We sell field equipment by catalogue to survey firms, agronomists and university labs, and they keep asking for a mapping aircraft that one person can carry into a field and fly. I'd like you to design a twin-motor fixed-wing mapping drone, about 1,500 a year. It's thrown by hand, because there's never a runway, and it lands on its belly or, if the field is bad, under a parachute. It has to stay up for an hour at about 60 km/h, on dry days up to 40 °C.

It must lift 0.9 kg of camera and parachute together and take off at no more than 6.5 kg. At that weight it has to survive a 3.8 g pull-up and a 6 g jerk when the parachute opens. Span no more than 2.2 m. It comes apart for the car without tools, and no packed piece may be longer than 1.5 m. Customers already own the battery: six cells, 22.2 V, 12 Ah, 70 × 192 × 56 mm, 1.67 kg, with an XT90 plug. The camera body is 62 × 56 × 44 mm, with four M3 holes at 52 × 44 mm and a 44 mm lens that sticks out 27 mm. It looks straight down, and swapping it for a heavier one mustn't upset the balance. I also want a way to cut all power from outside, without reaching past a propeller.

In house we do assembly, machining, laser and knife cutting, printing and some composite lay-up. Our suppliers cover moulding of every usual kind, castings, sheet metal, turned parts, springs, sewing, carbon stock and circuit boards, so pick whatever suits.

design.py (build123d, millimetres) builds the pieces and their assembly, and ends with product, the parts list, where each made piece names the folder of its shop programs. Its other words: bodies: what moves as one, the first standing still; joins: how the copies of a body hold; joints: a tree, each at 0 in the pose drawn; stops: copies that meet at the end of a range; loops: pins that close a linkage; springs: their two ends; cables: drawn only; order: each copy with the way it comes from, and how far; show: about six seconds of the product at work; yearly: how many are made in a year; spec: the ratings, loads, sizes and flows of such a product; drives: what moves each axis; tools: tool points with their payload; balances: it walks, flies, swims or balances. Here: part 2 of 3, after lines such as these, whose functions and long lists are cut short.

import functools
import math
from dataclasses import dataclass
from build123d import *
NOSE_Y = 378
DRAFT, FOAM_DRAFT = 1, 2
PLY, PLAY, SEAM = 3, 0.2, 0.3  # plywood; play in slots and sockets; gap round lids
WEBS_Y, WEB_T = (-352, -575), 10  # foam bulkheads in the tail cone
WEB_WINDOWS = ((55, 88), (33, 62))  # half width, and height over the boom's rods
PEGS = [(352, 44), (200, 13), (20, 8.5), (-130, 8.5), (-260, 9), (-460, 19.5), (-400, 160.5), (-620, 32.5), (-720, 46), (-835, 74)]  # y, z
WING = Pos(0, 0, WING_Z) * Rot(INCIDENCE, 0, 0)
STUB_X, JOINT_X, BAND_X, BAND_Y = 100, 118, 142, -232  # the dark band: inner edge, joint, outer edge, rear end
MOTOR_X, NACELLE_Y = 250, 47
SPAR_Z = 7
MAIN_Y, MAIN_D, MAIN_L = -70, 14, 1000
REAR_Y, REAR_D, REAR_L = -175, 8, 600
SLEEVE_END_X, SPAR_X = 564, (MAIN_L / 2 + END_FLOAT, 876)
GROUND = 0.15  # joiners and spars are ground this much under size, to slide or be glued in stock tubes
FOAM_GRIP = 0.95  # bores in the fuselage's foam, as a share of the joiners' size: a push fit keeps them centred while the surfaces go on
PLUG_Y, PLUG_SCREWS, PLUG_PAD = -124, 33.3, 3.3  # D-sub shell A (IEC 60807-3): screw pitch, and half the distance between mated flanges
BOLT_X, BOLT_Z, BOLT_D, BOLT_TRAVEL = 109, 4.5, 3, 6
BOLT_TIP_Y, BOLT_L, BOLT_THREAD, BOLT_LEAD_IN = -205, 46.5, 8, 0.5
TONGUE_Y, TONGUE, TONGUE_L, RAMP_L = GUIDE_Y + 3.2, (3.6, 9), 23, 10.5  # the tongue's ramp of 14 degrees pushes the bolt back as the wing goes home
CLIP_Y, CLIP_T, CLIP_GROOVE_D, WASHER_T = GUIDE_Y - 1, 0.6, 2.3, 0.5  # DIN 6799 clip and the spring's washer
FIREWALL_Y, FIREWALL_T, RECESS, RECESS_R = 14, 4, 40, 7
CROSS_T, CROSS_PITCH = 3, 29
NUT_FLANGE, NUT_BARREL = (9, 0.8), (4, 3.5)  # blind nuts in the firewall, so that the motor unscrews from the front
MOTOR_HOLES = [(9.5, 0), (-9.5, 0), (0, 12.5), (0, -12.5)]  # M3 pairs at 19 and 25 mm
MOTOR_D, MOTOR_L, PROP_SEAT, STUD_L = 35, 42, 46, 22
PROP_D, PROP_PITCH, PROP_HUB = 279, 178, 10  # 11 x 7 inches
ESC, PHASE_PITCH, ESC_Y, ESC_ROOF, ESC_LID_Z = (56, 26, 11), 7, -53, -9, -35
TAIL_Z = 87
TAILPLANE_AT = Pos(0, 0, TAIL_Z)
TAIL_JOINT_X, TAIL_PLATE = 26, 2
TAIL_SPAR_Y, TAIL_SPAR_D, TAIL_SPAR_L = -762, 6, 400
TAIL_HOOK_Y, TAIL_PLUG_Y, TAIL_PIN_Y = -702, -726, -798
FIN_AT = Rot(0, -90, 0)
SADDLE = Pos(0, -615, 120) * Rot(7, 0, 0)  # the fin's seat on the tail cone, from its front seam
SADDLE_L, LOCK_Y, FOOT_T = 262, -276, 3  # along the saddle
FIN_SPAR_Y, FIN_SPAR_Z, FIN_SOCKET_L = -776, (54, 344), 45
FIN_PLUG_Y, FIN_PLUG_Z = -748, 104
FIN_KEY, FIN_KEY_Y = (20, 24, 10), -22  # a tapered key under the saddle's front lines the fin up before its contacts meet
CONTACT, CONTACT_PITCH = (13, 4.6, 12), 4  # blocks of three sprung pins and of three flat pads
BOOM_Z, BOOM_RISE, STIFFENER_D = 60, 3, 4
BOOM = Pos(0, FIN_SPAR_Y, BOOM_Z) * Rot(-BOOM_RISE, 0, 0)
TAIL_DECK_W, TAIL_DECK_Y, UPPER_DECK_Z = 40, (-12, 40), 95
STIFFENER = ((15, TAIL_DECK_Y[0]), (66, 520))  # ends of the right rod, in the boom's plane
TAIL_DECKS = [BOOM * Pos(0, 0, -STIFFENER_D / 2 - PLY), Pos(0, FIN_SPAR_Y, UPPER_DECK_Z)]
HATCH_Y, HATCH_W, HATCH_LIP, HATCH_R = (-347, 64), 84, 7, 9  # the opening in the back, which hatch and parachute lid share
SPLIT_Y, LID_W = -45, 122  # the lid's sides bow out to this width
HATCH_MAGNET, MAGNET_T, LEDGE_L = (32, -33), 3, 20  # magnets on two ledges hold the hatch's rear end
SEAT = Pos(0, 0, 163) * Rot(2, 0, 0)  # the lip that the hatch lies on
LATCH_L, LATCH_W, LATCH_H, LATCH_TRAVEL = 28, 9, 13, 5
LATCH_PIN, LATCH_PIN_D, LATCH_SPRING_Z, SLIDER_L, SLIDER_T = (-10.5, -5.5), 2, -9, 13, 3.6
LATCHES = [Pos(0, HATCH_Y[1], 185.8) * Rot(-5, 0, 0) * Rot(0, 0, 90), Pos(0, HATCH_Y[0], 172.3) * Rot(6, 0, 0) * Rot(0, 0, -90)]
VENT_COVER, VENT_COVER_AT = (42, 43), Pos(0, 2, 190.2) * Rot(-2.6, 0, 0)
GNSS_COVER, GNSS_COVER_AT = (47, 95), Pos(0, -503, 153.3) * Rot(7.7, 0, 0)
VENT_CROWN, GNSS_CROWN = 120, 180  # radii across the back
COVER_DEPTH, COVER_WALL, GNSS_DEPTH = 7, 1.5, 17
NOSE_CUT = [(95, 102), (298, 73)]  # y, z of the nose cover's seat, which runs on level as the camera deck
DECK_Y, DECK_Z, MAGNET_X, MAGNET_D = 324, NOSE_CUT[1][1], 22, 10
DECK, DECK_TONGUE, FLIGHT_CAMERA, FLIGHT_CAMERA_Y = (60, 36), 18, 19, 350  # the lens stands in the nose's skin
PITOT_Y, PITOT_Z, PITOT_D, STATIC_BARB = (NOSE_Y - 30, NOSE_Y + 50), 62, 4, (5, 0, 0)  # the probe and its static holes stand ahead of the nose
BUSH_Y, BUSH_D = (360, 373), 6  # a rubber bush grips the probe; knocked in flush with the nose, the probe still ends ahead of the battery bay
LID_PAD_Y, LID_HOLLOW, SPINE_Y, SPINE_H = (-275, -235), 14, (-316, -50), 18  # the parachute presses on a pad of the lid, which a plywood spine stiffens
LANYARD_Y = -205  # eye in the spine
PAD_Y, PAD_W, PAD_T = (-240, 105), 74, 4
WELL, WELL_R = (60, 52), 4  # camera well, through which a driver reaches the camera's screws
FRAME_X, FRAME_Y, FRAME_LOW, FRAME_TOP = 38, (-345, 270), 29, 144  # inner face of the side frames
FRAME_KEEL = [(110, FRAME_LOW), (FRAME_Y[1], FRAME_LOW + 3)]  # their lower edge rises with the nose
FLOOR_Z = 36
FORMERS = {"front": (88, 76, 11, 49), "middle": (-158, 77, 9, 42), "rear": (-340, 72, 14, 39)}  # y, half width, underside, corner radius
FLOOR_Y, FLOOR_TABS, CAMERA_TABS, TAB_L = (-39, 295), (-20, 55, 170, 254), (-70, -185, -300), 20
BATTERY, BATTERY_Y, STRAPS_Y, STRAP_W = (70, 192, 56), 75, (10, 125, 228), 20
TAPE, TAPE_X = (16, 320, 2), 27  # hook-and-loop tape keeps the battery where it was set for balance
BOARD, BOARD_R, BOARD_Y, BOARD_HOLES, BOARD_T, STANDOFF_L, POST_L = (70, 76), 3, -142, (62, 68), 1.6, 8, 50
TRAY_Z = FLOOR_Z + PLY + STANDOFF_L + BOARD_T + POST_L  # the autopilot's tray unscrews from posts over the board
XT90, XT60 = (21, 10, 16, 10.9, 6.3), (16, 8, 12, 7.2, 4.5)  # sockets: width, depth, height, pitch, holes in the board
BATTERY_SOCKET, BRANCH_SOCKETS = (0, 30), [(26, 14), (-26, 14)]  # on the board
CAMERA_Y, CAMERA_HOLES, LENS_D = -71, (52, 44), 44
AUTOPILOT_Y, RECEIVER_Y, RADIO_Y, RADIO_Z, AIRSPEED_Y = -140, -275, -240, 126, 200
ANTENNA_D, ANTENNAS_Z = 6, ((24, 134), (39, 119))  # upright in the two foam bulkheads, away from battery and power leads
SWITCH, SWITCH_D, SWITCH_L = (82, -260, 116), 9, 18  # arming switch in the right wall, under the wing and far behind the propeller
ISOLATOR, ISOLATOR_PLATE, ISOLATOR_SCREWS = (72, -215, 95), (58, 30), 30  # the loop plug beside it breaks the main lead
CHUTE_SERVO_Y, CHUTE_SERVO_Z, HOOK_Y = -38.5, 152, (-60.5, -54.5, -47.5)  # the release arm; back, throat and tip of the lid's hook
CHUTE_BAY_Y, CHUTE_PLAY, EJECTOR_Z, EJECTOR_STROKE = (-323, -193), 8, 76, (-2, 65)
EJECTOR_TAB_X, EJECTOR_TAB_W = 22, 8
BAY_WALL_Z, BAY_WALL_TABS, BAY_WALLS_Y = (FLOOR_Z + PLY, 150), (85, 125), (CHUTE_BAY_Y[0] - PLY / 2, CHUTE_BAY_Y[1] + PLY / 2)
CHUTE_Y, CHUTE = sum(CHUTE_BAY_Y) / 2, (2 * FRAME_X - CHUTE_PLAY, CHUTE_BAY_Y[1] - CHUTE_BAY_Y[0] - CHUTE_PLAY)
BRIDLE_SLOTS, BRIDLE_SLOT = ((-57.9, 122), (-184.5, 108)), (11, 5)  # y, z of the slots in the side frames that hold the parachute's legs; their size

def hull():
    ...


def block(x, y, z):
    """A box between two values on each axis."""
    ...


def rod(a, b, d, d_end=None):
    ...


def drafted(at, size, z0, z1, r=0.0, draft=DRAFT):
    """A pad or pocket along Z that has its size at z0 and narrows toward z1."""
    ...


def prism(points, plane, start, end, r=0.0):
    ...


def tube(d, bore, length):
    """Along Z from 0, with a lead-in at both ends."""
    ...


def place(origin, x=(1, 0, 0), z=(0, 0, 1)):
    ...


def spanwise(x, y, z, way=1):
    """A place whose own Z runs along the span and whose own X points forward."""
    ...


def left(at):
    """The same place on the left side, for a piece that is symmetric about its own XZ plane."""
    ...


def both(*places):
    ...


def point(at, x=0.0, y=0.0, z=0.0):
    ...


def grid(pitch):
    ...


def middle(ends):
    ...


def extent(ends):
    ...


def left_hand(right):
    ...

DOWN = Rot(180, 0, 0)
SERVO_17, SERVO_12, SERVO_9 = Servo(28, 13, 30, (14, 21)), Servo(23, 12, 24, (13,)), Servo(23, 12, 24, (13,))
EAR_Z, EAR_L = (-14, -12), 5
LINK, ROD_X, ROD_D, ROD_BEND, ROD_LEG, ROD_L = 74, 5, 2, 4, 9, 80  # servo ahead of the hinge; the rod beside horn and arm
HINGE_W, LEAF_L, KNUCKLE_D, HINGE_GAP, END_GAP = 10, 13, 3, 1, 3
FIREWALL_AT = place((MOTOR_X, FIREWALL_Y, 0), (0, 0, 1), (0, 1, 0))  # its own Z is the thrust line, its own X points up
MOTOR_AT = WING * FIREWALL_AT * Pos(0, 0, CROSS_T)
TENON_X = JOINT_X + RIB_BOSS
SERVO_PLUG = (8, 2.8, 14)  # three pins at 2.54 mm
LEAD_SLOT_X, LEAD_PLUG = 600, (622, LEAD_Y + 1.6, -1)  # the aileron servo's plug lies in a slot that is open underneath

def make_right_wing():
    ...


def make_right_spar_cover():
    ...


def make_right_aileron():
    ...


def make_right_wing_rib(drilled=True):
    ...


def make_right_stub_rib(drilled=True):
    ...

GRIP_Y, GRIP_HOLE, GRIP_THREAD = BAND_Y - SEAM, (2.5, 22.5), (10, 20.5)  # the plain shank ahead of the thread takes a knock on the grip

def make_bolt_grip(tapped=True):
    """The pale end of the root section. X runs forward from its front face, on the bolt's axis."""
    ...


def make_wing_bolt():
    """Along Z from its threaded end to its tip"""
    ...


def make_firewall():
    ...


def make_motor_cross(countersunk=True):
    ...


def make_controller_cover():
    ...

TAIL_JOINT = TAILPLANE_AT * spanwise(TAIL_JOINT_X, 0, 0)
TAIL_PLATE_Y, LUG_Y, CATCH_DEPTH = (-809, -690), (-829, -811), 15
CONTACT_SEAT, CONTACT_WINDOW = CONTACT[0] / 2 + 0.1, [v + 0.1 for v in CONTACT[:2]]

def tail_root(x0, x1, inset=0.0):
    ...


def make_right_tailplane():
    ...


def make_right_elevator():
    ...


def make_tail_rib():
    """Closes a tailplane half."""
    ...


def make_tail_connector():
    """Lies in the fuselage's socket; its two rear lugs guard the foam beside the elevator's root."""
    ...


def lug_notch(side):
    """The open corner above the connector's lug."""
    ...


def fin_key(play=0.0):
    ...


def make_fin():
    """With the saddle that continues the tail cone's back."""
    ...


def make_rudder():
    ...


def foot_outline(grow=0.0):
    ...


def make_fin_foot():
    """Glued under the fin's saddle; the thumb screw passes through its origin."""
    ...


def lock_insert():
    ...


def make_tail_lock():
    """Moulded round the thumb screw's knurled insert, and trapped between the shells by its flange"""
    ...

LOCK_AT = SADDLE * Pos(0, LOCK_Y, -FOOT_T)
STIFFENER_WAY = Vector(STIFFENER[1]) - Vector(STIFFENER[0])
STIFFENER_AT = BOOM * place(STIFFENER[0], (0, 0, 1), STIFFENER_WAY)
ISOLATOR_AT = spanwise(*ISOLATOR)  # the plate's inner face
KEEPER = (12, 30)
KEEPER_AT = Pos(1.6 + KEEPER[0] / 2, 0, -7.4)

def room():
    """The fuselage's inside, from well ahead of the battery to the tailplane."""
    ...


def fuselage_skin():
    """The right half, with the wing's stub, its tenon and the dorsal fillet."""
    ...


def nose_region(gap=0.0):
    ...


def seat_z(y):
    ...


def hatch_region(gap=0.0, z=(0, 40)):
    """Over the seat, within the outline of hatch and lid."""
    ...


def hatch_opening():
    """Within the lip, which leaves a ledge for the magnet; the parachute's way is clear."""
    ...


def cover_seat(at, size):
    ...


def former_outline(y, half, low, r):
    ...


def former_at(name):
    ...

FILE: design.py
@functools.cache
def shell_hollows():
    """All that is formed from the centre plane: the seats of nose cover and fin, bays, slots, wells and openings."""
    (xa, ya), (xb, yb), r = *STIFFENER, STIFFENER_D / 2 + 0.05
    with BuildPart() as bays:
        add(room())
        add(block((-5, 100), (-684, NOSE_CUT[1][0] - 2), (0, 200)), mode=Mode.INTERSECT)
        add(SEAT * block((-10, 100), (WEBS_Y[0], NOSE_CUT[0][0] + 6), (-7, 60)), mode=Mode.SUBTRACT)
        add([block((-10, 100), (y - WEB_T / 2, y + WEB_T / 2), (0, 200)) for y in WEBS_Y], mode=Mode.SUBTRACT)
        add(GNSS_COVER_AT * block((-10, 100), (-54, 54), (-GNSS_DEPTH - 5, 20)), mode=Mode.SUBTRACT)
        add(SADDLE * block((-10, 100), (2 * FIN_KEY_Y, 4), (-FIN_KEY[2] - 6, 30)), mode=Mode.SUBTRACT)  # bridge for the fin's key
        add(BOOM * prism([(xa - r, ya), (100, ya), (100, yb + 8), (xb - r, yb + 8)], Plane.XY, -6, 6), mode=Mode.SUBTRACT)  # rib that beds the rod
    with BuildPart() as slots:
        for name, sizes in FORMERS.items():
            extrude(former_at(name) * former_outline(*sizes), amount=PLY)
    deck = ((-5, TAIL_DECK_W / 2 + 0.1), (TAIL_DECK_Y[0] - 0.5, TAIL_DECK_Y[1] + 0.5))
    hose_way = [(BUSH_Y[0] - 4, PITOT_Z + 4), (BUSH_Y[0] - 4, PITOT_Z - 4), (308, 28), (280, 28), (280, PITOT_Z + 4)]
    inner = (-5, TAIL_JOINT_X - 10)
    return [nose_region(), SADDLE * block((-5, 80), (-320, 20), (0, 80)) & block((-5, 80), (-1000, SADDLE.position.Y), (0, 205)),
            LOCK_AT * Solid.extrude(foot_outline(PLAY).face(), (0, 0, 5)), fin_key(PLAY), bays.part, slots.part, hatch_region(SEAM), hatch_opening(),
            *[WING * rod((-5, y, SPAR_Z), (FRAME_X + PLY + 1, y, SPAR_Z), size + 10) for y, size in ((MAIN_Y, MAIN_D), (REAR_Y, REAR_D))],
            block((-5, 21), (NOSE_CUT[0][0] - 15, NOSE_CUT[0][0] + 8), (150, 168)),  # the nose cover's tongue
            block((-5, FRAME_X), (FRAME_Y[1] - 5, FLOOR_Y[1] + 2), (FLOOR_Z, 100)),
            Pos(0, PLAY, 0) * prism([*FRAME_KEEL, *[(y, 70) for y, _ in FRAME_KEEL[::-1]]], Plane.YZ, -5, FRAME_X + PLY + 0.05),
            *[at * KEEPER_AT * block((-KEEPER[0] / 2 - 3, KEEPER[0] / 2), (-KEEPER[1] / 2, KEEPER[1] / 2), (0, PLY)) for at in LATCHES],
            *[at * block((-1, 7), (-3, 3), (-12, -7)) for at in LATCHES],
            cover_seat(GNSS_COVER_AT, GNSS_COVER), GNSS_COVER_AT * drafted((0, 0), (40, 84), -1, -GNSS_DEPTH, 4), GNSS_COVER_AT * rod((0, 32, -10), (0, 32, -30), 12),
            *[BOOM * block((-5, half), (y - FIN_SPAR_Y - 14, y - FIN_SPAR_Y + 10), (-r, high)) for y, (half, high) in zip(WEBS_Y, WEB_WINDOWS)],
            *[rod((0, y, z[0]), (0, y, z[1]), ANTENNA_D + 0.1) for y, z in zip(WEBS_Y, ANTENNAS_Z)],
            BOOM * prism([(-5, ya), (xa, ya), (xb, yb), (-5, yb)], Plane.XY, -r, r), STIFFENER_AT * rod((0, 0, -1), (0, 0, STIFFENER_WAY.length + 1), STIFFENER_D + 0.05),
            TAIL_DECKS[0] * block(*deck, (0, PLY + STIFFENER_D + 0.1)), TAIL_DECKS[1] * block(*deck, (0, 20)),
            BOOM * block(inner, (TAIL_PLUG_Y - 14 - FIN_SPAR_Y, 96), (0, 60)),  # finger room for the tail hooks, under the fin
            block((-5, 3), (FIN_PLUG_Y - CONTACT_SEAT, TAIL_PLUG_Y), (74, 100)),
            rod((0, FIN_SPAR_Y, FIN_SPAR_Z[0]), (0, FIN_SPAR_Y, 110), TAIL_SPAR_D + 2.1),
            LOCK_AT * rod((0, 0, 1), (0, 0, -9), 8.9), LOCK_AT * block((-5, 8.1), (-7.1, 17.1), (-10, -8)),
            drafted((0, CAMERA_Y), WELL, -5, 20, WELL_R, 0), prism(hose_way, Plane.YZ, -5, 9),
            *[rod((0, y[0], PITOT_Z), (0, y[1], PITOT_Z), d) for y, d in ((BUSH_Y, BUSH_D + 0.1), ((PITOT_Y[0], NOSE_Y + 1), PITOT_D + 0.4))],
            drafted((0, middle(PAD_Y)), (PAD_W + 1, extent(PAD_Y) + 1), PAD_T, -5, 20, -FOAM_DRAFT),
            *[block((-5, wide / 2 + 0.1), (DECK_Y - DECK[1] / 2 - 0.1, DECK_Y + DECK[1] / 2 + ahead + 0.1), (DECK_Z - PLY, DECK_Z + 1))
              for wide, ahead in ((DECK[0], 0), (FLIGHT_CAMERA, DECK_TONGUE))]]


@functools.cache
def shell_recesses():
    """All that is formed from outside: the tailplane's socket and the holes along the span."""
    socket = tail_root(TAIL_JOINT_X - TAIL_PLATE, 75, -PLAY) & block((0, 80), (LUG_Y[1], 0), (-20, 20))
    return [TAILPLANE_AT * socket, lug_notch(1),
            TAIL_JOINT * block((LUG_Y[0] - 0.5, LUG_Y[1] + 0.3), (-9.2, 9.2), (-TAIL_PLATE, 20)),
            TAIL_JOINT * block((TAIL_PLUG_Y - 7, TAIL_HOOK_Y + 4), (-5.7, 5.7), (-12, 1)), TAIL_JOINT * rod((TAIL_PIN_Y, 0, 1), (TAIL_PIN_Y, 0, -5), 4),
            TAIL_JOINT * rod((TAIL_SPAR_Y, 0, 1), (TAIL_SPAR_Y, 0, -10.2), 10.2), TAIL_JOINT * rod((TAIL_SPAR_Y, 0, 0), (TAIL_SPAR_Y, 0, -30), TAIL_SPAR_D * FOAM_GRIP),
            *[WING * rod((FRAME_X, y, SPAR_Z), (JOINT_X, y, SPAR_Z), d * FOAM_GRIP) for y, d in ((MAIN_Y, MAIN_D), (REAR_Y, REAR_D))],
            WING * spanwise(JOINT_X, TONGUE_Y, BOLT_Z, -1) * drafted((0, 0), [v + 2 for v in TONGUE], 0, TONGUE_L + 2, 1),
            WING * spanwise(0, PLUG_Y, SPAR_Z - 1) * drafted((0, 0), (44, 17), JOINT_X, 45, 5)]


def pegs(grow=0.0):
    """On the right shell; the left one has their sockets."""
    return [rod((0, y, z), (-4 - grow, y, z), 5 + grow, 4.4 + grow) for y, z in PEGS]


@functools.cache
def plain_shell():
    with BuildPart() as shell:
        add(fuselage_skin())
        for cut in shell_recesses() + shell_hollows():
            add(cut, mode=Mode.SUBTRACT)
    return shell.part


def switch_holes():
    """Through the right wall, for the arming switch and the isolator."""
    return [spanwise(*SWITCH) * rod((0, 0, -SWITCH_L), (0, 0, 5), SWITCH_D + 0.1), ISOLATOR_AT * drafted((0, 0), (ISOLATOR_SCREWS + 9, XT90[1] + 2), 1, 20, 3, -FOAM_DRAFT)]


def isolator_seat():
    return ISOLATOR_AT * drafted((0, 0), [v + PLAY for v in ISOLATOR_PLATE], PLY, -10, 0, -FOAM_DRAFT)


def make_right_shell():
    with BuildPart() as shell:
        add(plain_shell())
        add(pegs())
        add([*switch_holes(), isolator_seat()], mode=Mode.SUBTRACT)
    return shell.part


def make_left_shell():
    with BuildPart() as shell:
        mirror(plain_shell(), about=Plane.YZ)
        add(pegs(PLAY), mode=Mode.SUBTRACT)
    return shell.part


def latch_pocket(at):
    return at * block((-LATCH_L - 0.1, 5), (-LATCH_W / 2 - 0.05, LATCH_W / 2 + 0.05), (-LATCH_H, 5))


HATCH_MAGNETS = both(SEAT * Pos(*HATCH_MAGNET))


def make_hatch():
    with BuildPart() as hatch:
        add(hull())
        add(hatch_region() & block((-80, 80), (SPLIT_Y + SEAM, 100), (0, 300)), mode=Mode.INTERSECT)
        spigot = (HATCH_MAGNET[1] + LEDGE_L / 2 + SEAM, HATCH_Y[1] - HATCH_LIP - SEAM)  # locates it when the lid has gone
        add(SEAT * drafted((0, middle(spigot)), (HATCH_W - 2 * (HATCH_LIP + SEAM), extent(spigot)), 1, -4, 5.5, 5))
        add([latch_pocket(LATCHES[0]), *[at * rod((0, 0, -1), (0, 0, MAGNET_T), MAGNET_D + 0.1) for at in HATCH_MAGNETS]], mode=Mode.SUBTRACT)
        add([cover_seat(VENT_COVER_AT, VENT_COVER), VENT_COVER_AT * drafted((0, 0), (32, 32), 0, -40, 5, 3)], mode=Mode.SUBTRACT)
    return hatch.part


def camera_window():
    """The camera's case fills it; in front it is open above the lens."""
    top, half = DECK_Z + FLIGHT_CAMERA + SEAM, FLIGHT_CAMERA / 2 + SEAM
    return prism([(DECK_Y, DECK_Z - 1), (NOSE_Y + 7, DECK_Z - 1), (NOSE_Y + 7, top + 12), (FLIGHT_CAMERA_Y + 3, top + 12), (FLIGHT_CAMERA_Y + 3, top), (DECK_Y, top)], Plane.YZ, -half, half)


def make_nose_cover():
    """Slides aft until its tongue is under the fuselage's back."""
    y0, y1 = NOSE_CUT[0][0], NOSE_CUT[1][0]
    with BuildPart() as cover:
        add(hull())
        add(nose_region(SEAM), mode=Mode.INTERSECT)
        add(room() & block((-100, 100), (0, y1 - 2), (0, 200)), mode=Mode.SUBTRACT)
        add(prism([(y0 - 12, 159), (y0 + 22, 159), (y0 + 22, 171), (y0 + SEAM, 173), (y0 + SEAM, 167.9), (y0 - 9, 167.9), (y0 - 12, 165)], Plane.YZ, -20.7, 20.7))
        add([drafted((0, y1 + 12), (26, 50), DECK_Z - 1, DECK_Z + 22, 3, FOAM_DRAFT), camera_window()], mode=Mode.SUBTRACT)
        add([rod((x, DECK_Y - 9, DECK_Z - 1), (x, DECK_Y - 9, DECK_Z + MAGNET_T), MAGNET_D + 0.1) for x in (MAGNET_X, -MAGNET_X)], mode=Mode.SUBTRACT)
    return cover.part


def make_parachute_lid():
    """The release arm holds its front and the slider its rear. Let go, it tips up about its rear edge, slips its keeper, and tows the canopy out."""
    right = fuselage_skin() & (hatch_region() & block((-80, 80), (-400, SPLIT_Y - SEAM), (0, 300)))
    hollows = (((LID_PAD_Y[1], HOOK_Y[0] - 2), LID_HOLLOW), ((CHUTE_BAY_Y[0] - 3, LID_PAD_Y[0]), LID_HOLLOW / 2))  # for bridle and pack
    groove_ends = (SPINE_Y[0] - PLAY, SPINE_Y[1] + PLAY)
    with BuildPart() as lid:
        add(right)
        mirror(right, about=Plane.YZ)
        add([latch_pocket(LATCHES[1]), *[SEAT * drafted((0, middle(y)), (2 * FRAME_X, extent(y)), -1, deep, 8, 4) for y, deep in hollows]], mode=Mode.SUBTRACT)
        add(prism([*[(y, seat_z(y) + SPINE_H) for y in groove_ends], *[(y, FRAME_TOP) for y in groove_ends[::-1]]], Plane.YZ, -PLY / 2 - 0.05, PLY / 2 + 0.05), mode=Mode.SUBTRACT)
    return lid.part


def crowned(size, radius, wall=0.0):
    """A cover's body, or with wall the room inside it; its crown touches z = 0."""
    crown = rod((0, -size[1], -radius), (0, size[1], -radius), 2 * (radius - wall)).rotate(Axis((0, 0, -radius), (0, 1, 0)), 45)
    return drafted((0, 0), [v - 2 * wall for v in size], -COVER_DEPTH, 1, 6 - wall, 2) & crown


def make_vent_cover():
    with BuildPart() as cover:
        add(crowned(VENT_COVER, VENT_CROWN))
        add(crowned(VENT_COVER, VENT_CROWN, COVER_WALL), mode=Mode.SUBTRACT)
        add(drafted((0, -14), (20, 5), -6, 1, 1.5), mode=Mode.SUBTRACT)  # the bay's air outlet
    return cover.part


def make_gnss_cover():
    with BuildPart() as cover:
        add(crowned(GNSS_COVER, GNSS_CROWN))
        add(crowned(GNSS_COVER, GNSS_CROWN, COVER_WALL), mode=Mode.SUBTRACT)
        add([drafted((x, -41), (wide, 4), -6, 1, 1.5) for x, wide in ((-12, 9), (0, 4), (12, 9))], mode=Mode.SUBTRACT)  # air outlets
    return cover.part


def latch_pin_bore():
    return rod((LATCH_PIN[0], -6, LATCH_PIN[1]), (LATCH_PIN[0], 6, LATCH_PIN[1]), LATCH_PIN_D)


def make_latch_housing(drilled=True):
    """A trough let into the hatch; X points at the hatch's edge, which is at the origin."""
    with BuildPart() as housing:
        add(drafted((-LATCH_L / 2, 0), (LATCH_L, LATCH_W), 0, -LATCH_H, draft=0.6))
        add(drafted((-LATCH_L / 2 + 4, 0), (LATCH_L + 4, SLIDER_T + 0.4), -LATCH_H + 2, 1, draft=-0.6), mode=Mode.SUBTRACT)
        if drilled:
            add(latch_pin_bore(), mode=Mode.SUBTRACT)
    return housing.part


def make_latch_slider():
    """The ramp on its nose finds the keeper even if the hatch stands a little high."""
    floor = -LATCH_H + 2.1
    with BuildPart() as slider:
        with BuildSketch(Plane.XZ):
            Polygon((-SLIDER_L, floor), (2.5, floor), (4.8, -9.3), (4.8, -8.3), (3.4, -7.5), (-0.5, -7.5), (-0.5, 1), (-8, 1.5), (-10, 7), (-14, 7), (-16, 1.5),
                    (-20.5, 0.5), (-20.5, -6.9), (-SLIDER_L, -6.9), align=None)
            with Locations((LATCH_PIN[0] + LATCH_TRAVEL / 2, LATCH_PIN[1])):
                SlotOverall(LATCH_TRAVEL + LATCH_PIN_D, LATCH_PIN_D + 0.4, mode=Mode.SUBTRACT)
        extrude(amount=SLIDER_T / 2, both=True)
    return slider.part


def make_belly_pad():
    with BuildPart() as pad:
        with BuildSketch():
            RectangleRounded(PAD_W, extent(PAD_Y), 20)
            with Locations((0, CAMERA_Y - middle(PAD_Y))):
                RectangleRounded(*WELL, WELL_R, mode=Mode.SUBTRACT)
        extrude(amount=PAD_T)
    return pad.part


DAMPER, DAMPER_T = (40, 76), 4


def make_damping_pad():  # under the autopilot
    with BuildPart() as pad:
        with BuildSketch():
            RectangleRounded(*DAMPER, 4)
        extrude(amount=DAMPER_T)
    return pad.part


# ---------------------------------------------------------------- plywood
SERVO_TRAY_Z = CHUTE_SERVO_Z + EAR_Z[0] - PLY


def make_side_frame():
    """X is the aircraft's y, and Y its z."""
    main, rear = (point(WING, 0, y, SPAR_Z) for y in (MAIN_Y, REAR_Y))
    waist, brow = 116, CHUTE_SERVO_Y + 16
    with BuildPart() as frame:
        with BuildSketch():
            Polygon((FRAME_Y[0], FRAME_LOW), *FRAME_KEEL, (FRAME_Y[1], 54), (20, 88), (brow, FRAME_TOP), (main.Y - 10, FRAME_TOP), (main.Y - 24, waist),
                    (rear.Y + 20, waist), (rear.Y + 7, FRAME_TOP), (BAY_WALLS_Y[0] - 6, FRAME_TOP), (FRAME_Y[0], 84), align=None)
            for centre, d in ((main, MAIN_D), (rear, REAR_D)):
                with Locations((centre.Y, centre.Z)):
                    Circle(d / 2 + 4)
                    Circle((d - GROUND + SEAM) / 2, mode=Mode.SUBTRACT)
            with Locations(*[(y, FLOOR_Z + PLY / 2) for y in FLOOR_TABS + CAMERA_TABS], (CHUTE_SERVO_Y, SERVO_TRAY_Z + PLY / 2)):
                Rectangle(TAB_L + PLAY, PLY + 0.1, mode=Mode.SUBTRACT)
            with Locations(*[(sizes[0], FLOOR_Z) for sizes in FORMERS.values()]):
                Rectangle(PLY + PLAY, 20, align=(Align.CENTER, Align.MAX), mode=Mode.SUBTRACT)
            with Locations(*[(y, z) for y in BAY_WALLS_Y for z in BAY_WALL_TABS]):
                Rectangle(PLY + 0.1, TAB_L + PLAY, mode=Mode.SUBTRACT)
            for y, z, long, high in ((CHUTE_Y, 59, 110, 22), (BOARD_Y + 4, 76, 72, 50), (-58, 80, 52, 58), (22, 60, 70, 22), (130, 54, 56, 17)):
                with Locations((y, z)):
                    RectangleRounded(long, high, 8, mode=Mode.SUBTRACT)
            with Locations(*BRIDLE_SLOTS):
                RectangleRounded(*BRIDLE_SLOT, 2, mode=Mode.SUBTRACT)
        extrude(amount=PLY)
    return frame.part


def former(name, rods=()):
    with BuildPart() as part:
        with BuildSketch():
            add(former_outline(*FORMERS[name]))
            with Locations((0, FLOOR_Z)):
                Rectangle(2 * (FRAME_X + PLY) + PLAY, 80, align=(Align.CENTER, Align.MIN), mode=Mode.SUBTRACT)
            with Locations((0, 26)):
                SlotOverall(36, 9, mode=Mode.SUBTRACT)
            with Locations((55, 62), (-55, 62)):
                SlotOverall(26, 12, rotation=90, mode=Mode.SUBTRACT)
            for centre in rods:
                with Locations(centre):
                    Circle(STIFFENER_D / 2 + PLAY, mode=Mode.SUBTRACT)
        extrude(amount=PLY)
    return part.part


def make_front_former():
    return former("front")


def make_middle_former():
    return former("middle")


def make_rear_former():
    crossing = Axis(STIFFENER_AT).intersect(Plane.XZ.offset(-FORMERS["rear"][0]))
    return former("rear", [(side * crossing.X, crossing.Z) for side in (1, -1)])


def tray_outline(ends, tabs, windows=()):
    with BuildSketch() as tray:
        with Locations((0, middle(ends))):
            RectangleRounded(2 * FRAME_X, extent(ends), 3)
        with Locations(*[(0, y) for y in tabs]):
            Rectangle(2 * (FRAME_X + PLY), TAB_L)
        for y, wide, long in windows:
            with Locations((0, y)):
                RectangleRounded(wide, long, 6, mode=Mode.SUBTRACT)
    return tray.sketch


def make_battery_floor():
    with BuildPart() as floor:
        with BuildSketch():
            add(tray_outline(FLOOR_Y, FLOOR_TABS, [(22, 36, 96), (138, 36, 76), (251, 36, 62)]))
            with Locations(*[(x, y) for x in (FRAME_X, -FRAME_X) for y in STRAPS_Y]):
                Rectangle(2 * FRAME_X - BATTERY[0], STRAP_W + 2, mode=Mode.SUBTRACT)
        extrude(amount=PLY)
    return floor.part


CHUTE_SERVO_AT = Pos(0, CHUTE_SERVO_Y, CHUTE_SERVO_Z)
CHUTE_SCREWS = [(SERVO_9.mid + way * (SERVO_9.length / 2 + 3), CHUTE_SERVO_Y) for way in (1, -1)]
BOARD_SCREWS = [(x, BOARD_Y + y) for x, y in grid(BOARD_HOLES)]
CAMERA_SCREWS = [(x, CAMERA_Y + y) for x, y in grid(CAMERA_HOLES)]


def make_camera_tray():
    """Carries camera and power board; its rear half is the floor of the parachute bay."""
    windows = [(BOARD_Y, 44, 56), *[(CHUTE_Y + way * 49, 54, 20) for way in (1, -1)]]
    with BuildPart() as tray:
        with BuildSketch():
            add(tray_outline((FRAME_Y[0], FLOOR_Y[0] - PLAY), CAMERA_TABS, windows))
            with Locations((0, CAMERA_Y)):
                Circle(LENS_D / 2 + 0.5, mode=Mode.SUBTRACT)
            with Locations(*BOARD_SCREWS, *CAMERA_SCREWS, (0, CHUTE_Y)):
                Circle(1.6, mode=Mode.SUBTRACT)
        extrude(amount=PLY)
    return tray.part


def make_servo_tray():
    with BuildPart() as tray:
        with BuildSketch():
            add(tray_outline((CHUTE_SERVO_Y - 14, CHUTE_SERVO_Y + 14), [CHUTE_SERVO_Y]))
            with Locations((SERVO_9.mid, CHUTE_SERVO_Y)):
                Rectangle(SERVO_9.length + PLAY, SERVO_9.width + PLAY, mode=Mode.SUBTRACT)
            with Locations(*CHUTE_SCREWS):
                Circle(1.1, mode=Mode.SUBTRACT)
        extrude(amount=PLY)
    return tray.part


def make_avionics_tray():
    """The board's leads come up through its waist."""
    with BuildPart() as tray:
        with BuildSketch():
            RectangleRounded(*[v + 11 for v in BOARD_HOLES], 5)
            RectangleRounded(20, 50, 6, mode=Mode.SUBTRACT)
            with GridLocations(BOARD[0], 0, 2, 1):
                RectangleRounded(22, 50, 6, mode=Mode.SUBTRACT)
            with Locations(*grid(BOARD_HOLES)):
                Circle(1.6, mode=Mode.SUBTRACT)
        extrude(amount=PLY)
    return tray.part


def make_bay_wall():
    """Its two slots guide and stop the ejector's tabs."""
    slot = (EJECTOR_Z + EJECTOR_STROKE[0], EJECTOR_Z + PLY + EJECTOR_STROKE[1])
    with BuildPart() as wall:
        with BuildSketch():
            add(tray_outline(BAY_WALL_Z, BAY_WALL_TABS, [(56, 54, 18)]))
            with Locations((0, middle(slot))), GridLocations(2 * EJECTOR_TAB_X, 0, 2, 1):
                Rectangle(EJECTOR_TAB_W + 2 * SEAM, extent(slot), mode=Mode.SUBTRACT)
        extrude(amount=PLY)
    return wall.part


def make_ejector():
    with BuildPart() as plate:
        with BuildSketch():
            RectangleRounded(2 * FRAME_X - 2, extent(CHUTE_BAY_Y) - 1, 4)
            with GridLocations(2 * EJECTOR_TAB_X, 0, 2, 1):
                RectangleRounded(EJECTOR_TAB_W, extent(CHUTE_BAY_Y) + 14, 2)
            with GridLocations(20, 96, 3, 2):
                SlotOverall(20, 10, rotation=90, mode=Mode.SUBTRACT)
            Circle(1.6, mode=Mode.SUBTRACT)
        extrude(amount=PLY)
    return plate.part


def make_spring_seat():
    """Stands in each end of the ejector's spring; a pin through its hole centres it for gluing."""
    with BuildPart() as seat:
        with BuildSketch():
            Circle(EJECTOR_SPRING["outer"] / 2 - EJECTOR_SPRING["wire"] - SEAM)
            Circle(1.6, mode=Mode.SUBTRACT)
            with PolarLocations(17, 5):
                Circle(8, mode=Mode.SUBTRACT)
        extrude(amount=PLY)
    return seat.part


def make_tail_deck():
    """The fin's sleeve passes through its origin."""
    with BuildPart() as deck:
        with BuildSketch():
            with Locations((0, middle(TAIL_DECK_Y))):
                RectangleRounded(TAIL_DECK_W, extent(TAIL_DECK_Y), 2)
            Circle((TAIL_SPAR_D + 2) / 2 + PLAY, mode=Mode.SUBTRACT)
            with Locations((0, FIN_PLUG_Y - FIN_SPAR_Y)):
                Rectangle(*CONTACT_WINDOW, rotation=90, mode=Mode.SUBTRACT)
        extrude(amount=PLY)
    return deck.part


def make_isolator_plate():
    with BuildPart() as plate:
        with BuildSketch():
            RectangleRounded(*ISOLATOR_PLATE, 3)
            Rectangle(XT90[0] + PLAY, XT90[1] + PLAY, mode=Mode.SUBTRACT)
            with GridLocations(ISOLATOR_SCREWS, 0, 2, 1):
                Circle(1.6, mode=Mode.SUBTRACT)
        extrude(amount=PLY)
    return plate.part


def make_nose_deck():
    with BuildPart() as deck:
        with BuildSketch():
            RectangleRounded(*DECK, 5)
            with Locations((0, DECK[1] / 2)):
                RectangleRounded(FLIGHT_CAMERA, 2 * DECK_TONGUE, 2)
            with Locations((MAGNET_X, -9), (-MAGNET_X, -9)):
                Circle(MAGNET_D / 2 + 0.05, mode=Mode.SUBTRACT)
        extrude(amount=PLY)
    return deck.part


def make_latch_keeper():
    with BuildPart() as keeper:
        with BuildSketch():
            RectangleRounded(*KEEPER, 1.5)
        extrude(amount=PLY)
    return keeper.part


def make_lid_hook():
    """The parachute lid's spine, whose front end hooks under the release servo's arm. X is the aircraft's y, and Y its z."""
    def over_seat(*corners):
        return [(y, seat_z(y) + high) for y, high in corners]

    (back, throat, tip), (rear, front), catch = HOOK_Y, SPINE_Y, CHUTE_SERVO_Z - 1
    spine = over_seat((back, 0), (LID_PAD_Y[0], 0), (LID_PAD_Y[0], LID_HOLLOW / 2), (rear, LID_HOLLOW / 2), (rear, SPINE_H), (front, SPINE_H), (front, 0), (throat, 0))
    with BuildPart() as hook:
        with BuildSketch():
            Polygon(*spine[::-1], (back, catch - 6), (tip, catch - 6), (tip, catch), (throat, catch), align=None)
            with Locations(*over_seat((LANYARD_Y, LID_HOLLOW / 2))):
                Circle(1.75, mode=Mode.SUBTRACT)
        extrude(amount=PLY)
    return hook.part


def make_power_board():
    with BuildPart() as board:
        with BuildSketch():
            RectangleRounded(*BOARD, BOARD_R)
            with Locations(*grid(BOARD_HOLES)):
                Circle(1.6, mode=Mode.SUBTRACT)
            for (*_, pitch, hole), places in ((XT90, [BATTERY_SOCKET]), (XT60, BRANCH_SOCKETS)):
                with Locations(*places), GridLocations(pitch, 0, 2, 1):
                    Circle(hole / 2, mode=Mode.SUBTRACT)
        extrude(amount=BOARD_T)
    return board.part


# As fitted, the springs press with 3.4 N on a wing bolt, 3.4 N on a slider, and 17 N on the ejector, which still has 5 N at the top of its stroke
BOLT_SPRING = {"wire": 0.5, "outer": 4.6, "active_coils": 16, "free_length": 26, "fitted_length": round(CLIP_Y - CLIP_T - WASHER_T - BAND_Y - 1.85, 2)}
LATCH_SPRING = {"wire": 0.4, "outer": 3.7, "active_coils": 12, "free_length": 19.5, "fitted_length": LATCH_L - 2 - SLIDER_L}
EJECTOR_SPRING = {"wire": 2.2, "outer": 66, "active_coils": 4, "free_length": 125, "fitted_length": EJECTOR_Z - FLOOR_Z - PLY}


def coil(spring):
    with BuildPart() as part:
        with BuildSketch():
            Circle(spring["outer"] / 2)
            Circle(spring["outer"] / 2 - spring["wire"], mode=Mode.SUBTRACT)
        extrude(amount=spring["fitted_length"])
    return part.part


def make_bolt_spring():
    return coil(BOLT_SPRING)


def make_latch_spring():
    return coil(LATCH_SPRING)


def make_ejector_spring():
    return coil(EJECTOR_SPRING)


# ---------------------------------------------------------------- left-hand pieces
def make_left_wing():
    return left_hand(make_right_wing())


def make_left_spar_cover():
    return left_hand(make_right_spar_cover())


def make_left_aileron():
    return left_hand(make_right_aileron())


def make_left_wing_rib(drilled=True):
    return left_hand(make_right_wing_rib(drilled))


def make_left_stub_rib(drilled=True):
    return left_hand(make_right_stub_rib(drilled))


def make_left_tailplane():
    return left_hand(make_right_tailplane())


def make_left_elevator():
    return left_hand(make_right_elevator())


# ---------------------------------------------------------------- bought units and standard parts
UP = (Align.CENTER, Align.CENTER, Align.MIN)
MOTOR_BEARINGS_Z = (1, 29)
FLANGE_T, POST_STUD = 3, 5


def motor_base():
    with BuildPart() as base:
        Cylinder(MOTOR_D / 2, 5, align=UP)
        Cylinder(6.5, 33, align=UP)  # bearing tube
        Hole(4.5)
        add([rod((0, 0, 0), (0, 0, MOTOR_BEARINGS_Z[0] + 4), 11), rod((0, 0, MOTOR_BEARINGS_Z[1]), (0, 0, 34), 11)], mode=Mode.SUBTRACT)
        with Locations(*MOTOR_HOLES):
            Hole(1.5)
        add(block((-20, -16), (-5, 5), (0, 5)), mode=Mode.SUBTRACT)  # the phase leads leave here
    return base.part


def motor_stator():
    with BuildPart() as stator:
        with Locations((0, 0, 21)):
            Cylinder(14, 20)
            Cylinder(12.8, 27)
            with PolarLocations(12, 12):
                Box(8, 1.2, 30, mode=Mode.SUBTRACT)
        Hole(6.5)
    return stator.part


def motor_bell():
    """With its fourteen magnets, the 5 mm shaft and the M6 propeller adapter."""
    with BuildPart() as bell:
        add(rod((0, 0, 5.6), (0, 0, MOTOR_L), MOTOR_D))
        chamfer(bell.edges().sort_by(Axis.Z)[-1], 2)
        add(rod((0, 0, 5), (0, 0, MOTOR_L - 4), MOTOR_D - 2.6), mode=Mode.SUBTRACT)
        with Locations((0, 0, 21)), PolarLocations(15.4, 14):
            Box(2, 5, 20)
        with Locations((0, 0, MOTOR_L)), PolarLocations(12.2, 6):
            Cylinder(2.8, 9, mode=Mode.SUBTRACT)
        add([rod((0, 0, 0.5), (0, 0, MOTOR_L), 4.96), rod((0, 0, MOTOR_L), (0, 0, PROP_SEAT), 18), Pos(0, 0, PROP_SEAT - 1) * tube(6, 0, STUD_L + 1)])
    return bell.part


def propeller(hand):
    sections = []
    for r, chord, thick in ((6, 12, 6), (22, 18, 5), (39, 25, 4), (56, 28, 3.4), (73, 27, 2.8), (90, 24, 2.3), (107, 19, 1.9), (124, 13, 1.4), (PROP_D / 2, 4, 0.8)):
        twist = min(math.atan(PROP_PITCH / (2 * math.pi * r)), math.radians(1.5 * r))
        plane = Plane((0, r, 0), x_dir=(hand * math.cos(twist), 0, math.sin(twist)), z_dir=(0, 1, 0)).location
        faces = [Edge.make_bezier((-chord / 2, 0), (0, bulge * thick), (chord / 2, bulge * thick), (chord / 2, 0)) for bulge in (-0.85 * hand, 0.45 * hand)]
        sections.append(Pos(0, 0, PROP_HUB / 2) * plane * Wire(faces))
    with BuildPart() as prop:
        Cylinder(10, PROP_HUB, align=UP)
        with PolarLocations(0, 2):
            add(Solid.make_loft(sections))
        Hole(3.05)
    return prop.part


def servo_case(servo):
    with BuildPart() as case:
        with Locations((servo.mid, 0, -4 - servo.height)):
            Box(servo.length, servo.width, servo.height - 3, align=UP)
        fillet(case.edges().filter_by(Axis.Z), 0.8)
        add(rod((0, 0, -7), (0, 0, -4), servo.width - 1))
        add(rod((7, 0, -7), (7, 0, -4.5), 6))
        with BuildSketch(Plane.XY.offset(EAR_Z[0])):
            with Locations((servo.mid, 0)):
                RectangleRounded(servo.length + 2 * EAR_L, servo.width, 1)
                with GridLocations(servo.length + 6, 0, 2, 1):
                    Circle(1.1, mode=Mode.SUBTRACT)
        extrude(amount=extent(EAR_Z))
        add(rod((0, 0, -10), (0, 0, 0), 5.1), mode=Mode.SUBTRACT)
    return case.part


def servo_arm(servo):
    """The output shaft with its arm and screw."""
    with BuildPart() as arm:
        with BuildSketch():
            SlotCenterPoint((servo.holes[-1] / 2, 0), (servo.holes[-1], 0), 5)
            Circle(4)
            with Locations(*[(x, 0) for x in servo.holes]):
                Circle(1.05, mode=Mode.SUBTRACT)
        extrude(amount=1, both=True)
        add([rod((0, 0, -9.9), (0, 0, 0), 5), rod((0, 0, -3.8), (0, 0, 0), 7.6), rod((0, 0, 0), (0, 0, 2.2), 4)])
    return arm.part


def rod_clamp():
    """Turns in the servo's arm on an M2 pin; an M3 set screw pinches the rod."""
    with BuildPart() as clamp:
        add([rod((0, 0, 1.1), (0, 0, ROD_X + 4), 6), rod((0, 0, -4), (0, 0, 1.1), 2)])
        add([rod((-4, 0, ROD_X), (4, 0, ROD_X), ROD_D + 0.1), rod((0, 0, ROD_X), (0, 0, ROD_X + 4), 3)], mode=Mode.SUBTRACT)
    return clamp.part


def hinge_leaf(pinned):
    third = HINGE_W / 6
    with BuildPart() as leaf:
        add([block((0, LEAF_L), (-HINGE_W / 2, HINGE_W / 2), (-0.5, 0.5)), rod((0, -HINGE_W / 2, 0), (0, HINGE_W / 2, 0), KNUCKLE_D)])
        if pinned:
            add(block((-2, 1.8), (-third - 0.1, third + 0.1), (-2, 2)), mode=Mode.SUBTRACT)
            add(rod((0, -HINGE_W / 2, 0), (0, HINGE_W / 2, 0), 1))
        else:
            add([block((-2, 1.8), (side * third, side * HINGE_W), (-2, 2)) for side in (1, -1)] + [rod((0, -HINGE_W, 0), (0, HINGE_W, 0), 1.1)], mode=Mode.SUBTRACT)
    return leaf.part

def wing_plug(male):
    """D-sub 7W2, shell A: the flange's front face is z = 0, and it mates toward +Z."""
    contacts = [(6.9, 0, 3.6), (-6.9, 0, 3.6), *[(x, 0, 0.8) for x in (-3.2, -1.6, 0, 1.6, 3.2)]]
    with BuildPart() as plug:
        with BuildSketch():
            RectangleRounded(39.1, 12.5, 1)
            with GridLocations(PLUG_SCREWS, 0, 2, 1):
                Circle(1.55, mode=Mode.SUBTRACT)
        extrude(amount=-1)
        add(drafted((0, 0), (25.4, 9.6), -1, -5, 2, 0))
        add(drafted((0, 0), (25.8, 9.2) if male else (24.7, 7.9), 0, 6, 2, 0))
        if male:
            add(drafted((0, 0), (24.9, 8.1), 0.4, 7, 2, 0), mode=Mode.SUBTRACT)
        add([rod((x, y, 0.2), (x, y, 6), d) for x, y, d in contacts], mode=Mode.ADD if male else Mode.SUBTRACT)
        add([rod((x, y, -5), (x, y, -8), d) for x, y, d in contacts])
    return plug.part


def servo_plug(male):
    with BuildPart() as plug:
        with Locations(DOWN):
            Box(*SERVO_PLUG, align=UP)
        add([rod((x, 0, 0), (x, 0, 5 if male else -6), 0.8) for x in (-2.54, 0, 2.54)], mode=Mode.ADD if male else Mode.SUBTRACT)
    return plug.part


def tail_contact(sprung):
    """It mates on z = 0, where the pins are pressed in by 1.5 of their 2 mm."""
    with BuildPart() as contact:
        add(drafted((0, 0), CONTACT[:2], -0.3, -CONTACT[2], 0, 0))
        add([rod((k * CONTACT_PITCH, 0, -1), (k * CONTACT_PITCH, 0, 0), 1.2 if sprung else 3.4) for k in (-1, 0, 1)])
    return contact.part


def power_socket(size, flanged=False):
    with BuildPart() as socket:
        Box(*size[:3], align=UP)
        if flanged:
            with BuildSketch():
                RectangleRounded(ISOLATOR_SCREWS + 8, size[1], 3)
                with GridLocations(ISOLATOR_SCREWS, 0, 2, 1):
                    Circle(1.6, mode=Mode.SUBTRACT)
            extrude(amount=FLANGE_T)
        add(drafted((0, 0), (size[0] - 2, size[1] - 2), 4, size[2], 1, 0), mode=Mode.SUBTRACT)
    return socket.part


def power_plug(size, grip=10):
    with BuildPart() as plug:
        add([drafted((0, 0), (size[0] - 1.94, size[1] - 1.94), 4.5, size[2], 1, 0), drafted((0, 0), size[:2], size[2], size[2] + grip, 1, 0)])
    return plug.part


def case(size, r, lens=None, sockets=()):
    """A unit standing on z = 0, with the mouths of its sockets on top; lens: its two ends and diameter."""
    with BuildPart() as unit:
        Box(*size, align=UP)
        fillet(unit.edges().filter_by(Axis.Z), r)
        for x, y, wide, long in sockets:
            with Locations((x, y, size[2])):
                Box(wide, long, 2, mode=Mode.SUBTRACT)
        if lens:
            add(rod(*lens))
    return unit.part


def speed_controller():
    """The motor's three bullet plugs go into its +X end, the supply's two and the throttle's plug into the other; the heat sink's fins hang in the air stream."""
    with BuildPart() as controller:
        add(case(ESC, 3))
        add([spanwise(way * (ESC[0] / 2 - 1), k * PHASE_PITCH, ESC[2] / 2, way) * tube(5, 3.5, 7) for way, row in ((1, (-1, 0, 1)), (-1, (-1, 1))) for k in row])
        add(block((-ESC[0] / 2 - 5, 0), (-1.5, 1.5), (1.5, 9.5)))
        with Locations((0, 0, -3)), GridLocations(0, 3.5, 1, 7):
            Box(40, 1, 6)
    return controller.part


def pitot_tube():
    """With the static port's barb beside its rear end."""
    with BuildPart() as pitot:
        add([tube(PITOT_D, 0, extent(PITOT_Y)), rod((0, 0, 8), STATIC_BARB, 2.4)])
        Hole(0.75)
    return pitot.part


def mapping_camera():
    with BuildPart() as camera:
        add(case((62, 56, 44), 4, ((0, 0, 0), (0, 0, -27), LENS_D), [(0, -20, 10, 4)]))
        add(rod((0, 0, -27), (0, 0, -25), LENS_D - 8), mode=Mode.SUBTRACT)
        add([rod((x, y, 0), (x, y, 6), 3) for x, y in grid(CAMERA_HOLES)], mode=Mode.SUBTRACT)
    return camera.part


def push_switch():
    with BuildPart() as switch:
        add([DOWN * tube(SWITCH_D, 0, SWITCH_L), Pos(0, 0, -1) * tube(6, 0, 4)])
    return switch.part


STRAPPED = PLY + TAPE[2] + BATTERY[2]


def battery_strap():
    with BuildPart() as strap:
        with BuildSketch(Plane.XZ):
            RectangleRounded(BATTERY[0] + 3, STRAPPED + 3, 1.5)
            Rectangle(BATTERY[0], STRAPPED, mode=Mode.SUBTRACT)
        extrude(amount=STRAP_W / 2, both=True)
    return strap.part


def screw(d, length, head, high, key=0.0, countersunk=False):
    """With a hexagon socket for the key, or else a cross recess."""
    top = 0 if countersunk else high
    with BuildPart() as part:
        add(rod((0, 0, -length), (0, 0, 0), d))
        chamfer(part.edges().sort_by(Axis.Z)[0], d * 0.12)
        if head:
            add(rod((0, 0, -high), (0, 0, 0), d, head) if countersunk else tube(head, 0, high))
        with BuildSketch(Plane.XY.offset(top)):
            if key:
                RegularPolygon(key / 2, 6, major_radius=False)
            else:
                Rectangle(d, d / 4)
                Rectangle(d / 4, d)
        extrude(amount=-d * 0.4, mode=Mode.SUBTRACT)
    return part.part


def nut(d, flats, high, collar=0.0):
    with BuildPart() as part:
        with BuildSketch():
            RegularPolygon(flats / 2, 6, major_radius=False)
        extrude(amount=high)
        if collar:
            Cylinder(flats * 0.46, high + collar, align=UP)
        Hole(d / 2)
    return part.part


def blind_nut():
    with BuildPart() as part:
        add([rod((0, 0, 0), (0, 0, -NUT_FLANGE[1]), NUT_FLANGE[0]), rod((0, 0, 0), (0, 0, NUT_BARREL[1]), NUT_BARREL[0] + 0.08)])
        Hole(1.5)
    return part.part


def spring_pin():
    with BuildPart() as pin:
        add(tube(LATCH_PIN_D, LATCH_PIN_D - 0.8, 8))
        add(block((-0.1, 0.1), (0, 2), (0, 8)), mode=Mode.SUBTRACT)
    return pin.part


def standoff():
    with BuildPart() as part:
        Cylinder(3.25, STANDOFF_L, align=UP)
        chamfer(part.edges().filter_by(GeomType.CIRCLE), 0.44)
        with BuildSketch():
            RegularPolygon(2.75, 6, major_radius=False, rotation=30)
        extrude(amount=STANDOFF_L, mode=Mode.INTERSECT)
        Hole(1.5)
    return part.part


def tray_post():
    with BuildPart() as post:
        with BuildSketch():
            RegularPolygon(2.75, 6, major_radius=False, rotation=30)
        extrude(amount=POST_L)
        add(Pos(0, 0, -POST_STUD) * tube(3, 0, POST_STUD + 1))
        add(rod((0, 0, POST_L), (0, 0, POST_L - 8), 3), mode=Mode.SUBTRACT)
    return post.part


def thumb_screw():
    with BuildPart() as part:
        add(tube(12, 0, 2.5))
        with PolarLocations(6, 30):
            Box(0.6, 0.6, 6, rotation=(0, 0, 45), mode=Mode.SUBTRACT)
        add(Pos(0, 0, -10) * tube(3, 0, 11))
    return part.part


def e_clip():
    with BuildPart() as clip:
        add(tube(6, CLIP_GROOVE_D, CLIP_T))
        add(block((0, 4), (-0.97, 0.97), (0, 1)), mode=Mode.SUBTRACT)
    return clip.part


# ---------------------------------------------------------------- places
AFT, FORWARD = (0, -1, 0), (0, 1, 0)
CROSS_AT = WING * FIREWALL_AT
CROSS_SCREWS = [CROSS_AT * Pos(x, y, 0) for x, y in grid((CROSS_PITCH, CROSS_PITCH))]
WING_PLUG_AT, WING_SOCKET_AT = (WING * spanwise(JOINT_X + way * PLUG_PAD, PLUG_Y, SPAR_Z, -way) for way in (1, -1))
PLUG_FIXINGS = [at * Pos(x, 0, 0) for at in (WING_PLUG_AT, WING_SOCKET_AT) for x in (PLUG_SCREWS / 2, -PLUG_SCREWS / 2)]
SERVO_SOCKETS = both(WING * place(LEAD_PLUG, (0, 0, 1), (1, 0, 0)))
TAIL_CONTACTS = both(TAIL_JOINT * Pos(TAIL_PLUG_Y, 0, 0)) + [place((0, FIN_PLUG_Y, FIN_PLUG_Z), FORWARD)]
FLOOR_TOP, TRAY_TOP = FLOOR_Z + PLY, TRAY_Z + PLY
BOARD_AT = Pos(0, BOARD_Y, FLOOR_TOP + STANDOFF_L)
BATTERY_SOCKET_AT, BRANCH_SOCKETS_AT = BOARD_AT * Pos(*BATTERY_SOCKET, BOARD_T), [BOARD_AT * Pos(*at, BOARD_T) for at in BRANCH_SOCKETS]
PLUG_TAPE_AT = Pos(0, BATTERY_Y + 78, FLOOR_Z + STRAPPED)  # the pack's own plug lies on top of it, under the nose cover
LEAD_SOCKET_AT = PLUG_TAPE_AT * place((0, -XT90[2] / 2, TAPE[2] + XT90[1] / 2), z=FORWARD)
ISOLATOR_SOCKET_AT = ISOLATOR_AT * Pos(0, 0, -FLANGE_T)
ISOLATOR_FIXINGS = [ISOLATOR_AT * Pos(way * ISOLATOR_SCREWS / 2, 0, 0) for way in (1, -1)]
RADIO_AT, RECEIVER_AT = (place((side * (FRAME_X + PLY), y, RADIO_Z), (0, 0, -side), (side, 0, 0)) for side, y in ((-1, RADIO_Y), (1, RECEIVER_Y)))
AUTOPILOT, RADIO, RECEIVER = (44, 84, 12), (26, 52, 11), (22, 36, 10)
GNSS_AT = GNSS_COVER_AT * Pos(0, -14, -GNSS_DEPTH)
MAGNETS = [at * Pos(0, 0, z) for pair in (both(Pos(MAGNET_X, DECK_Y - 9, DECK_Z)), HATCH_MAGNETS) for z in (-MAGNET_T, 0) for at in pair]


def on_bolt(y, way=AFT):
    return WING * place((BOLT_X, y, BOLT_Z), z=way)


BOLT_SPRINGS_AT = both(on_bolt(CLIP_Y - CLIP_T - WASHER_T))
LATCH_SPRINGS_AT = [at * spanwise(-SLIDER_L, 0, LATCH_SPRING_Z, -1) for at in LATCHES]

if __name__ == "__main__":
    def copies(piece, places):
        return [at * piece for at in places]

    assembly = Compound(children=[
        Location() * make_right_shell(),  # Right shell-1
        Location() * make_left_shell(),  # Left shell-1
        Location() * make_hatch(),  # Hatch-1
        Location() * make_nose_cover(),  # Nose cover-1
        Location() * make_parachute_lid(),  # Parachute lid-1
        WING * make_right_wing(),  # Right wing-1
        WING * make_left_wing(),  # Left wing-1
        WING * make_right_spar_cover(),  # Right spar cover-1
        WING * make_left_spar_cover(),  # Left spar cover-1
        WING * make_right_aileron(),  # Right aileron-1
        WING * make_left_aileron(),  # Left aileron-1
        TAILPLANE_AT * make_right_tailplane(),  # Right tailplane-1
        TAILPLANE_AT * make_left_tailplane(),  # Left tailplane-1
        TAILPLANE_AT * make_right_elevator(),  # Right elevator-1
        TAILPLANE_AT * make_left_elevator(),  # Left elevator-1
        FIN_AT * make_fin(),  # Fin-1
        FIN_AT * make_rudder(),  # Rudder-1
        WING * make_right_wing_rib(),  # Right wing rib-1
        WING * make_left_wing_rib(),  # Left wing rib-1
        WING * make_right_stub_rib(),  # Right stub rib-1
        WING * make_left_stub_rib(),  # Left stub rib-1
        *copies(make_bolt_grip(), both(WING * place((BOLT_X, GRIP_Y, BOLT_Z), FORWARD))),  # Bolt grip
        *copies(make_wing_bolt(), both(on_bolt(BOLT_TIP_Y - BOLT_L, FORWARD))),  # Wing bolt
        *copies(make_bolt_spring(), BOLT_SPRINGS_AT),  # Bolt spring
        *copies(e_clip(), both(on_bolt(CLIP_Y))),  # Bolt clip
        *copies(tube(7, 3.2, WASHER_T), both(on_bolt(CLIP_Y - CLIP_T))),  # Bolt washer
        *copies(make_tail_rib(), both(TAIL_JOINT)),  # Tail rib
        *copies(make_tail_connector(), both(TAIL_JOINT)),  # Tail connector
        LOCK_AT * make_fin_foot(),  # Fin foot-1
        LOCK_AT * make_tail_lock(),  # Tail lock-1
        LOCK_AT * lock_insert(),  # Lock insert-1
        LOCK_AT * Pos(0, 0, FOOT_T) * thumb_screw(),  # Thumb screw-1
        VENT_COVER_AT * make_vent_cover(),  # Vent cover-1
        GNSS_COVER_AT * make_gnss_cover(),  # GNSS cover-1
        *copies(make_latch_housing(), LATCHES),  # Latch housing
        *copies(make_latch_slider(), LATCHES),  # Latch slider
        *copies(make_latch_spring(), LATCH_SPRINGS_AT),  # Latch spring
        *copies(spring_pin(), [at * place((LATCH_PIN[0], -4, LATCH_PIN[1]), z=FORWARD) for at in LATCHES]),  # Latch pin
        *copies(make_latch_keeper(), [at * KEEPER_AT for at in LATCHES]),  # Latch keeper
        Pos(0, middle(PAD_Y), 0) * make_belly_pad(),  # Belly pad-1
        *copies(make_side_frame(), [spanwise(x, 0, 0) for x in (FRAME_X, -FRAME_X - PLY)]),  # Side frame
        former_at("front") * make_front_former(),  # Front former-1
        former_at("middle") * make_middle_former(),  # Middle former-1
        former_at("rear") * make_rear_former(),  # Rear former-1
        Pos(0, 0, FLOOR_Z) * make_battery_floor(),  # Battery floor-1
        Pos(0, 0, FLOOR_Z) * make_camera_tray(),  # Camera tray-1
        Pos(0, BOARD_Y, TRAY_Z) * make_avionics_tray(),  # Avionics tray-1
        Pos(0, 0, SERVO_TRAY_Z) * make_servo_tray(),  # Servo tray-1
        *copies(make_tail_deck(), TAIL_DECKS),  # Tail deck
        ISOLATOR_AT * make_isolator_plate(),  # Isolator plate-1
        Pos(0, CHUTE_Y, EJECTOR_Z) * make_ejector(),  # Ejector-1
        Pos(0, CHUTE_Y, FLOOR_TOP) * make_ejector_spring(),  # Ejector spring-1
        *copies(make_spring_seat(), [Pos(0, CHUTE_Y, z) for z in (FLOOR_TOP, EJECTOR_Z - PLY)]),  # Spring seat
        *copies(make_bay_wall(), [place((0, y + PLY / 2, 0), z=AFT) for y in BAY_WALLS_Y]),  # Bay wall
        Pos(0, DECK_Y, DECK_Z - PLY) * make_nose_deck(),  # Nose deck-1
        spanwise(-PLY / 2, 0, 0) * make_lid_hook(),  # Lid hook-1
        *copies(tube(MAGNET_D, 0, MAGNET_T), MAGNETS),  # Magnet
        WING * spanwise(-MAIN_L / 2, MAIN_Y, SPAR_Z) * tube(MAIN_D - GROUND, MAIN_D - 2, MAIN_L),  # Main joiner-1
        WING * spanwise(-REAR_L / 2, REAR_Y, SPAR_Z) * tube(REAR_D - GROUND, REAR_D - 2, REAR_L),  # Rear joiner-1
        *copies(tube(MAIN_D + 2, MAIN_D, SLEEVE_END_X - TENON_X), both(WING * spanwise(TENON_X, MAIN_Y, SPAR_Z))),  # Main sleeve
        *copies(tube(REAR_D + 2, REAR_D, REAR_L / 2 - TENON_X), both(WING * spanwise(TENON_X, REAR_Y, SPAR_Z))),  # Rear sleeve
        *copies(tube(MAIN_D - GROUND, MAIN_D - 1, extent(SPAR_X)), both(WING * spanwise(SPAR_X[0], MAIN_Y, SPAR_Z))),  # Outer spar
        spanwise(-TAIL_SPAR_L / 2, TAIL_SPAR_Y, TAIL_Z) * tube(TAIL_SPAR_D - GROUND, TAIL_SPAR_D - 2, TAIL_SPAR_L),  # Tail joiner-1
        *copies(tube(TAIL_SPAR_D + 2, TAIL_SPAR_D, TAIL_SPAR_L / 2 - TAIL_JOINT_X - TAIL_PLATE), both(TAIL_JOINT * Pos(TAIL_SPAR_Y, 0, TAIL_PLATE))),  # Tail sleeve
        Pos(0, FIN_SPAR_Y, FIN_SPAR_Z[0]) * tube(TAIL_SPAR_D - GROUND, TAIL_SPAR_D - 2, extent(FIN_SPAR_Z)),  # Fin spar-1
        Pos(0, FIN_SPAR_Y, FIN_SPAR_Z[0]) * tube(TAIL_SPAR_D + 2, TAIL_SPAR_D, FIN_SOCKET_L),  # Fin sleeve-1
        *copies(tube(STIFFENER_D, 0, STIFFENER_WAY.length), both(STIFFENER_AT)),  # Stiffener
        *copies(make_firewall(), both(CROSS_AT * Pos(0, 0, -FIREWALL_T))),  # Firewall
        *copies(make_motor_cross(), both(CROSS_AT)),  # Motor cross
        *copies(screw(3, 8, 6.7, 1.86, 2, True), both(*[CROSS_AT * Pos(x, y) * DOWN for x, y in MOTOR_HOLES])),  # Motor screw
        *copies(screw(3, 8, 5.5, 3, 2.5), both(*[at * Pos(0, 0, CROSS_T) for at in CROSS_SCREWS])),  # Cross screw
        *copies(blind_nut(), both(*[at * Pos(0, 0, -FIREWALL_T) for at in CROSS_SCREWS])),  # Cross nut
        *copies(motor_base(), both(MOTOR_AT)),  # Motor base
        *copies(motor_stator(), both(MOTOR_AT)),  # Motor stator
        *copies(tube(11, 5, 4), both(*[MOTOR_AT * Pos(0, 0, z) for z in MOTOR_BEARINGS_Z])),  # Motor bearing
        *copies(motor_bell(), both(MOTOR_AT)),  # Motor bell
        MOTOR_AT * Pos(0, 0, PROP_SEAT) * propeller(1),  # Right propeller-1
        left(MOTOR_AT) * Pos(0, 0, PROP_SEAT) * propeller(-1),  # Left propeller-1
        *copies(tube(12, 6.4, 1.6), both(MOTOR_AT * Pos(0, 0, PROP_SEAT + PROP_HUB))),  # Propeller washer
        *copies(nut(6, 10, 5.2, 1.8), both(MOTOR_AT * Pos(0, 0, PROP_SEAT + PROP_HUB + 1.6))),  # Propeller nut
        *copies(speed_controller(), both(WING * Pos(MOTOR_X, ESC_Y + 3, ESC_ROOF - ESC[2]) * Rot(0, 0, 90))),  # Speed controller
        *copies(make_controller_cover(), [WING * Pos(x, ESC_Y, ESC_LID_Z - 1) for x in (MOTOR_X, -MOTOR_X)]),  # Controller cover
        *copies(wing_plug(True), both(WING_PLUG_AT)),  # Wing plug
        *copies(wing_plug(False), both(WING_SOCKET_AT)),  # Wing socket
        *copies(screw(2.9, 9.5, 5.5, 2.4), both(*PLUG_FIXINGS)),  # Plug screw
        *copies(tail_contact(True), TAIL_CONTACTS),  # Tail contact
        *copies(tail_contact(False), [at * DOWN for at in TAIL_CONTACTS]),  # Contact target
        *copies(servo_plug(False), SERVO_SOCKETS),  # Servo socket
        *copies(servo_plug(True), [at * DOWN for at in SERVO_SOCKETS]),  # Servo plug
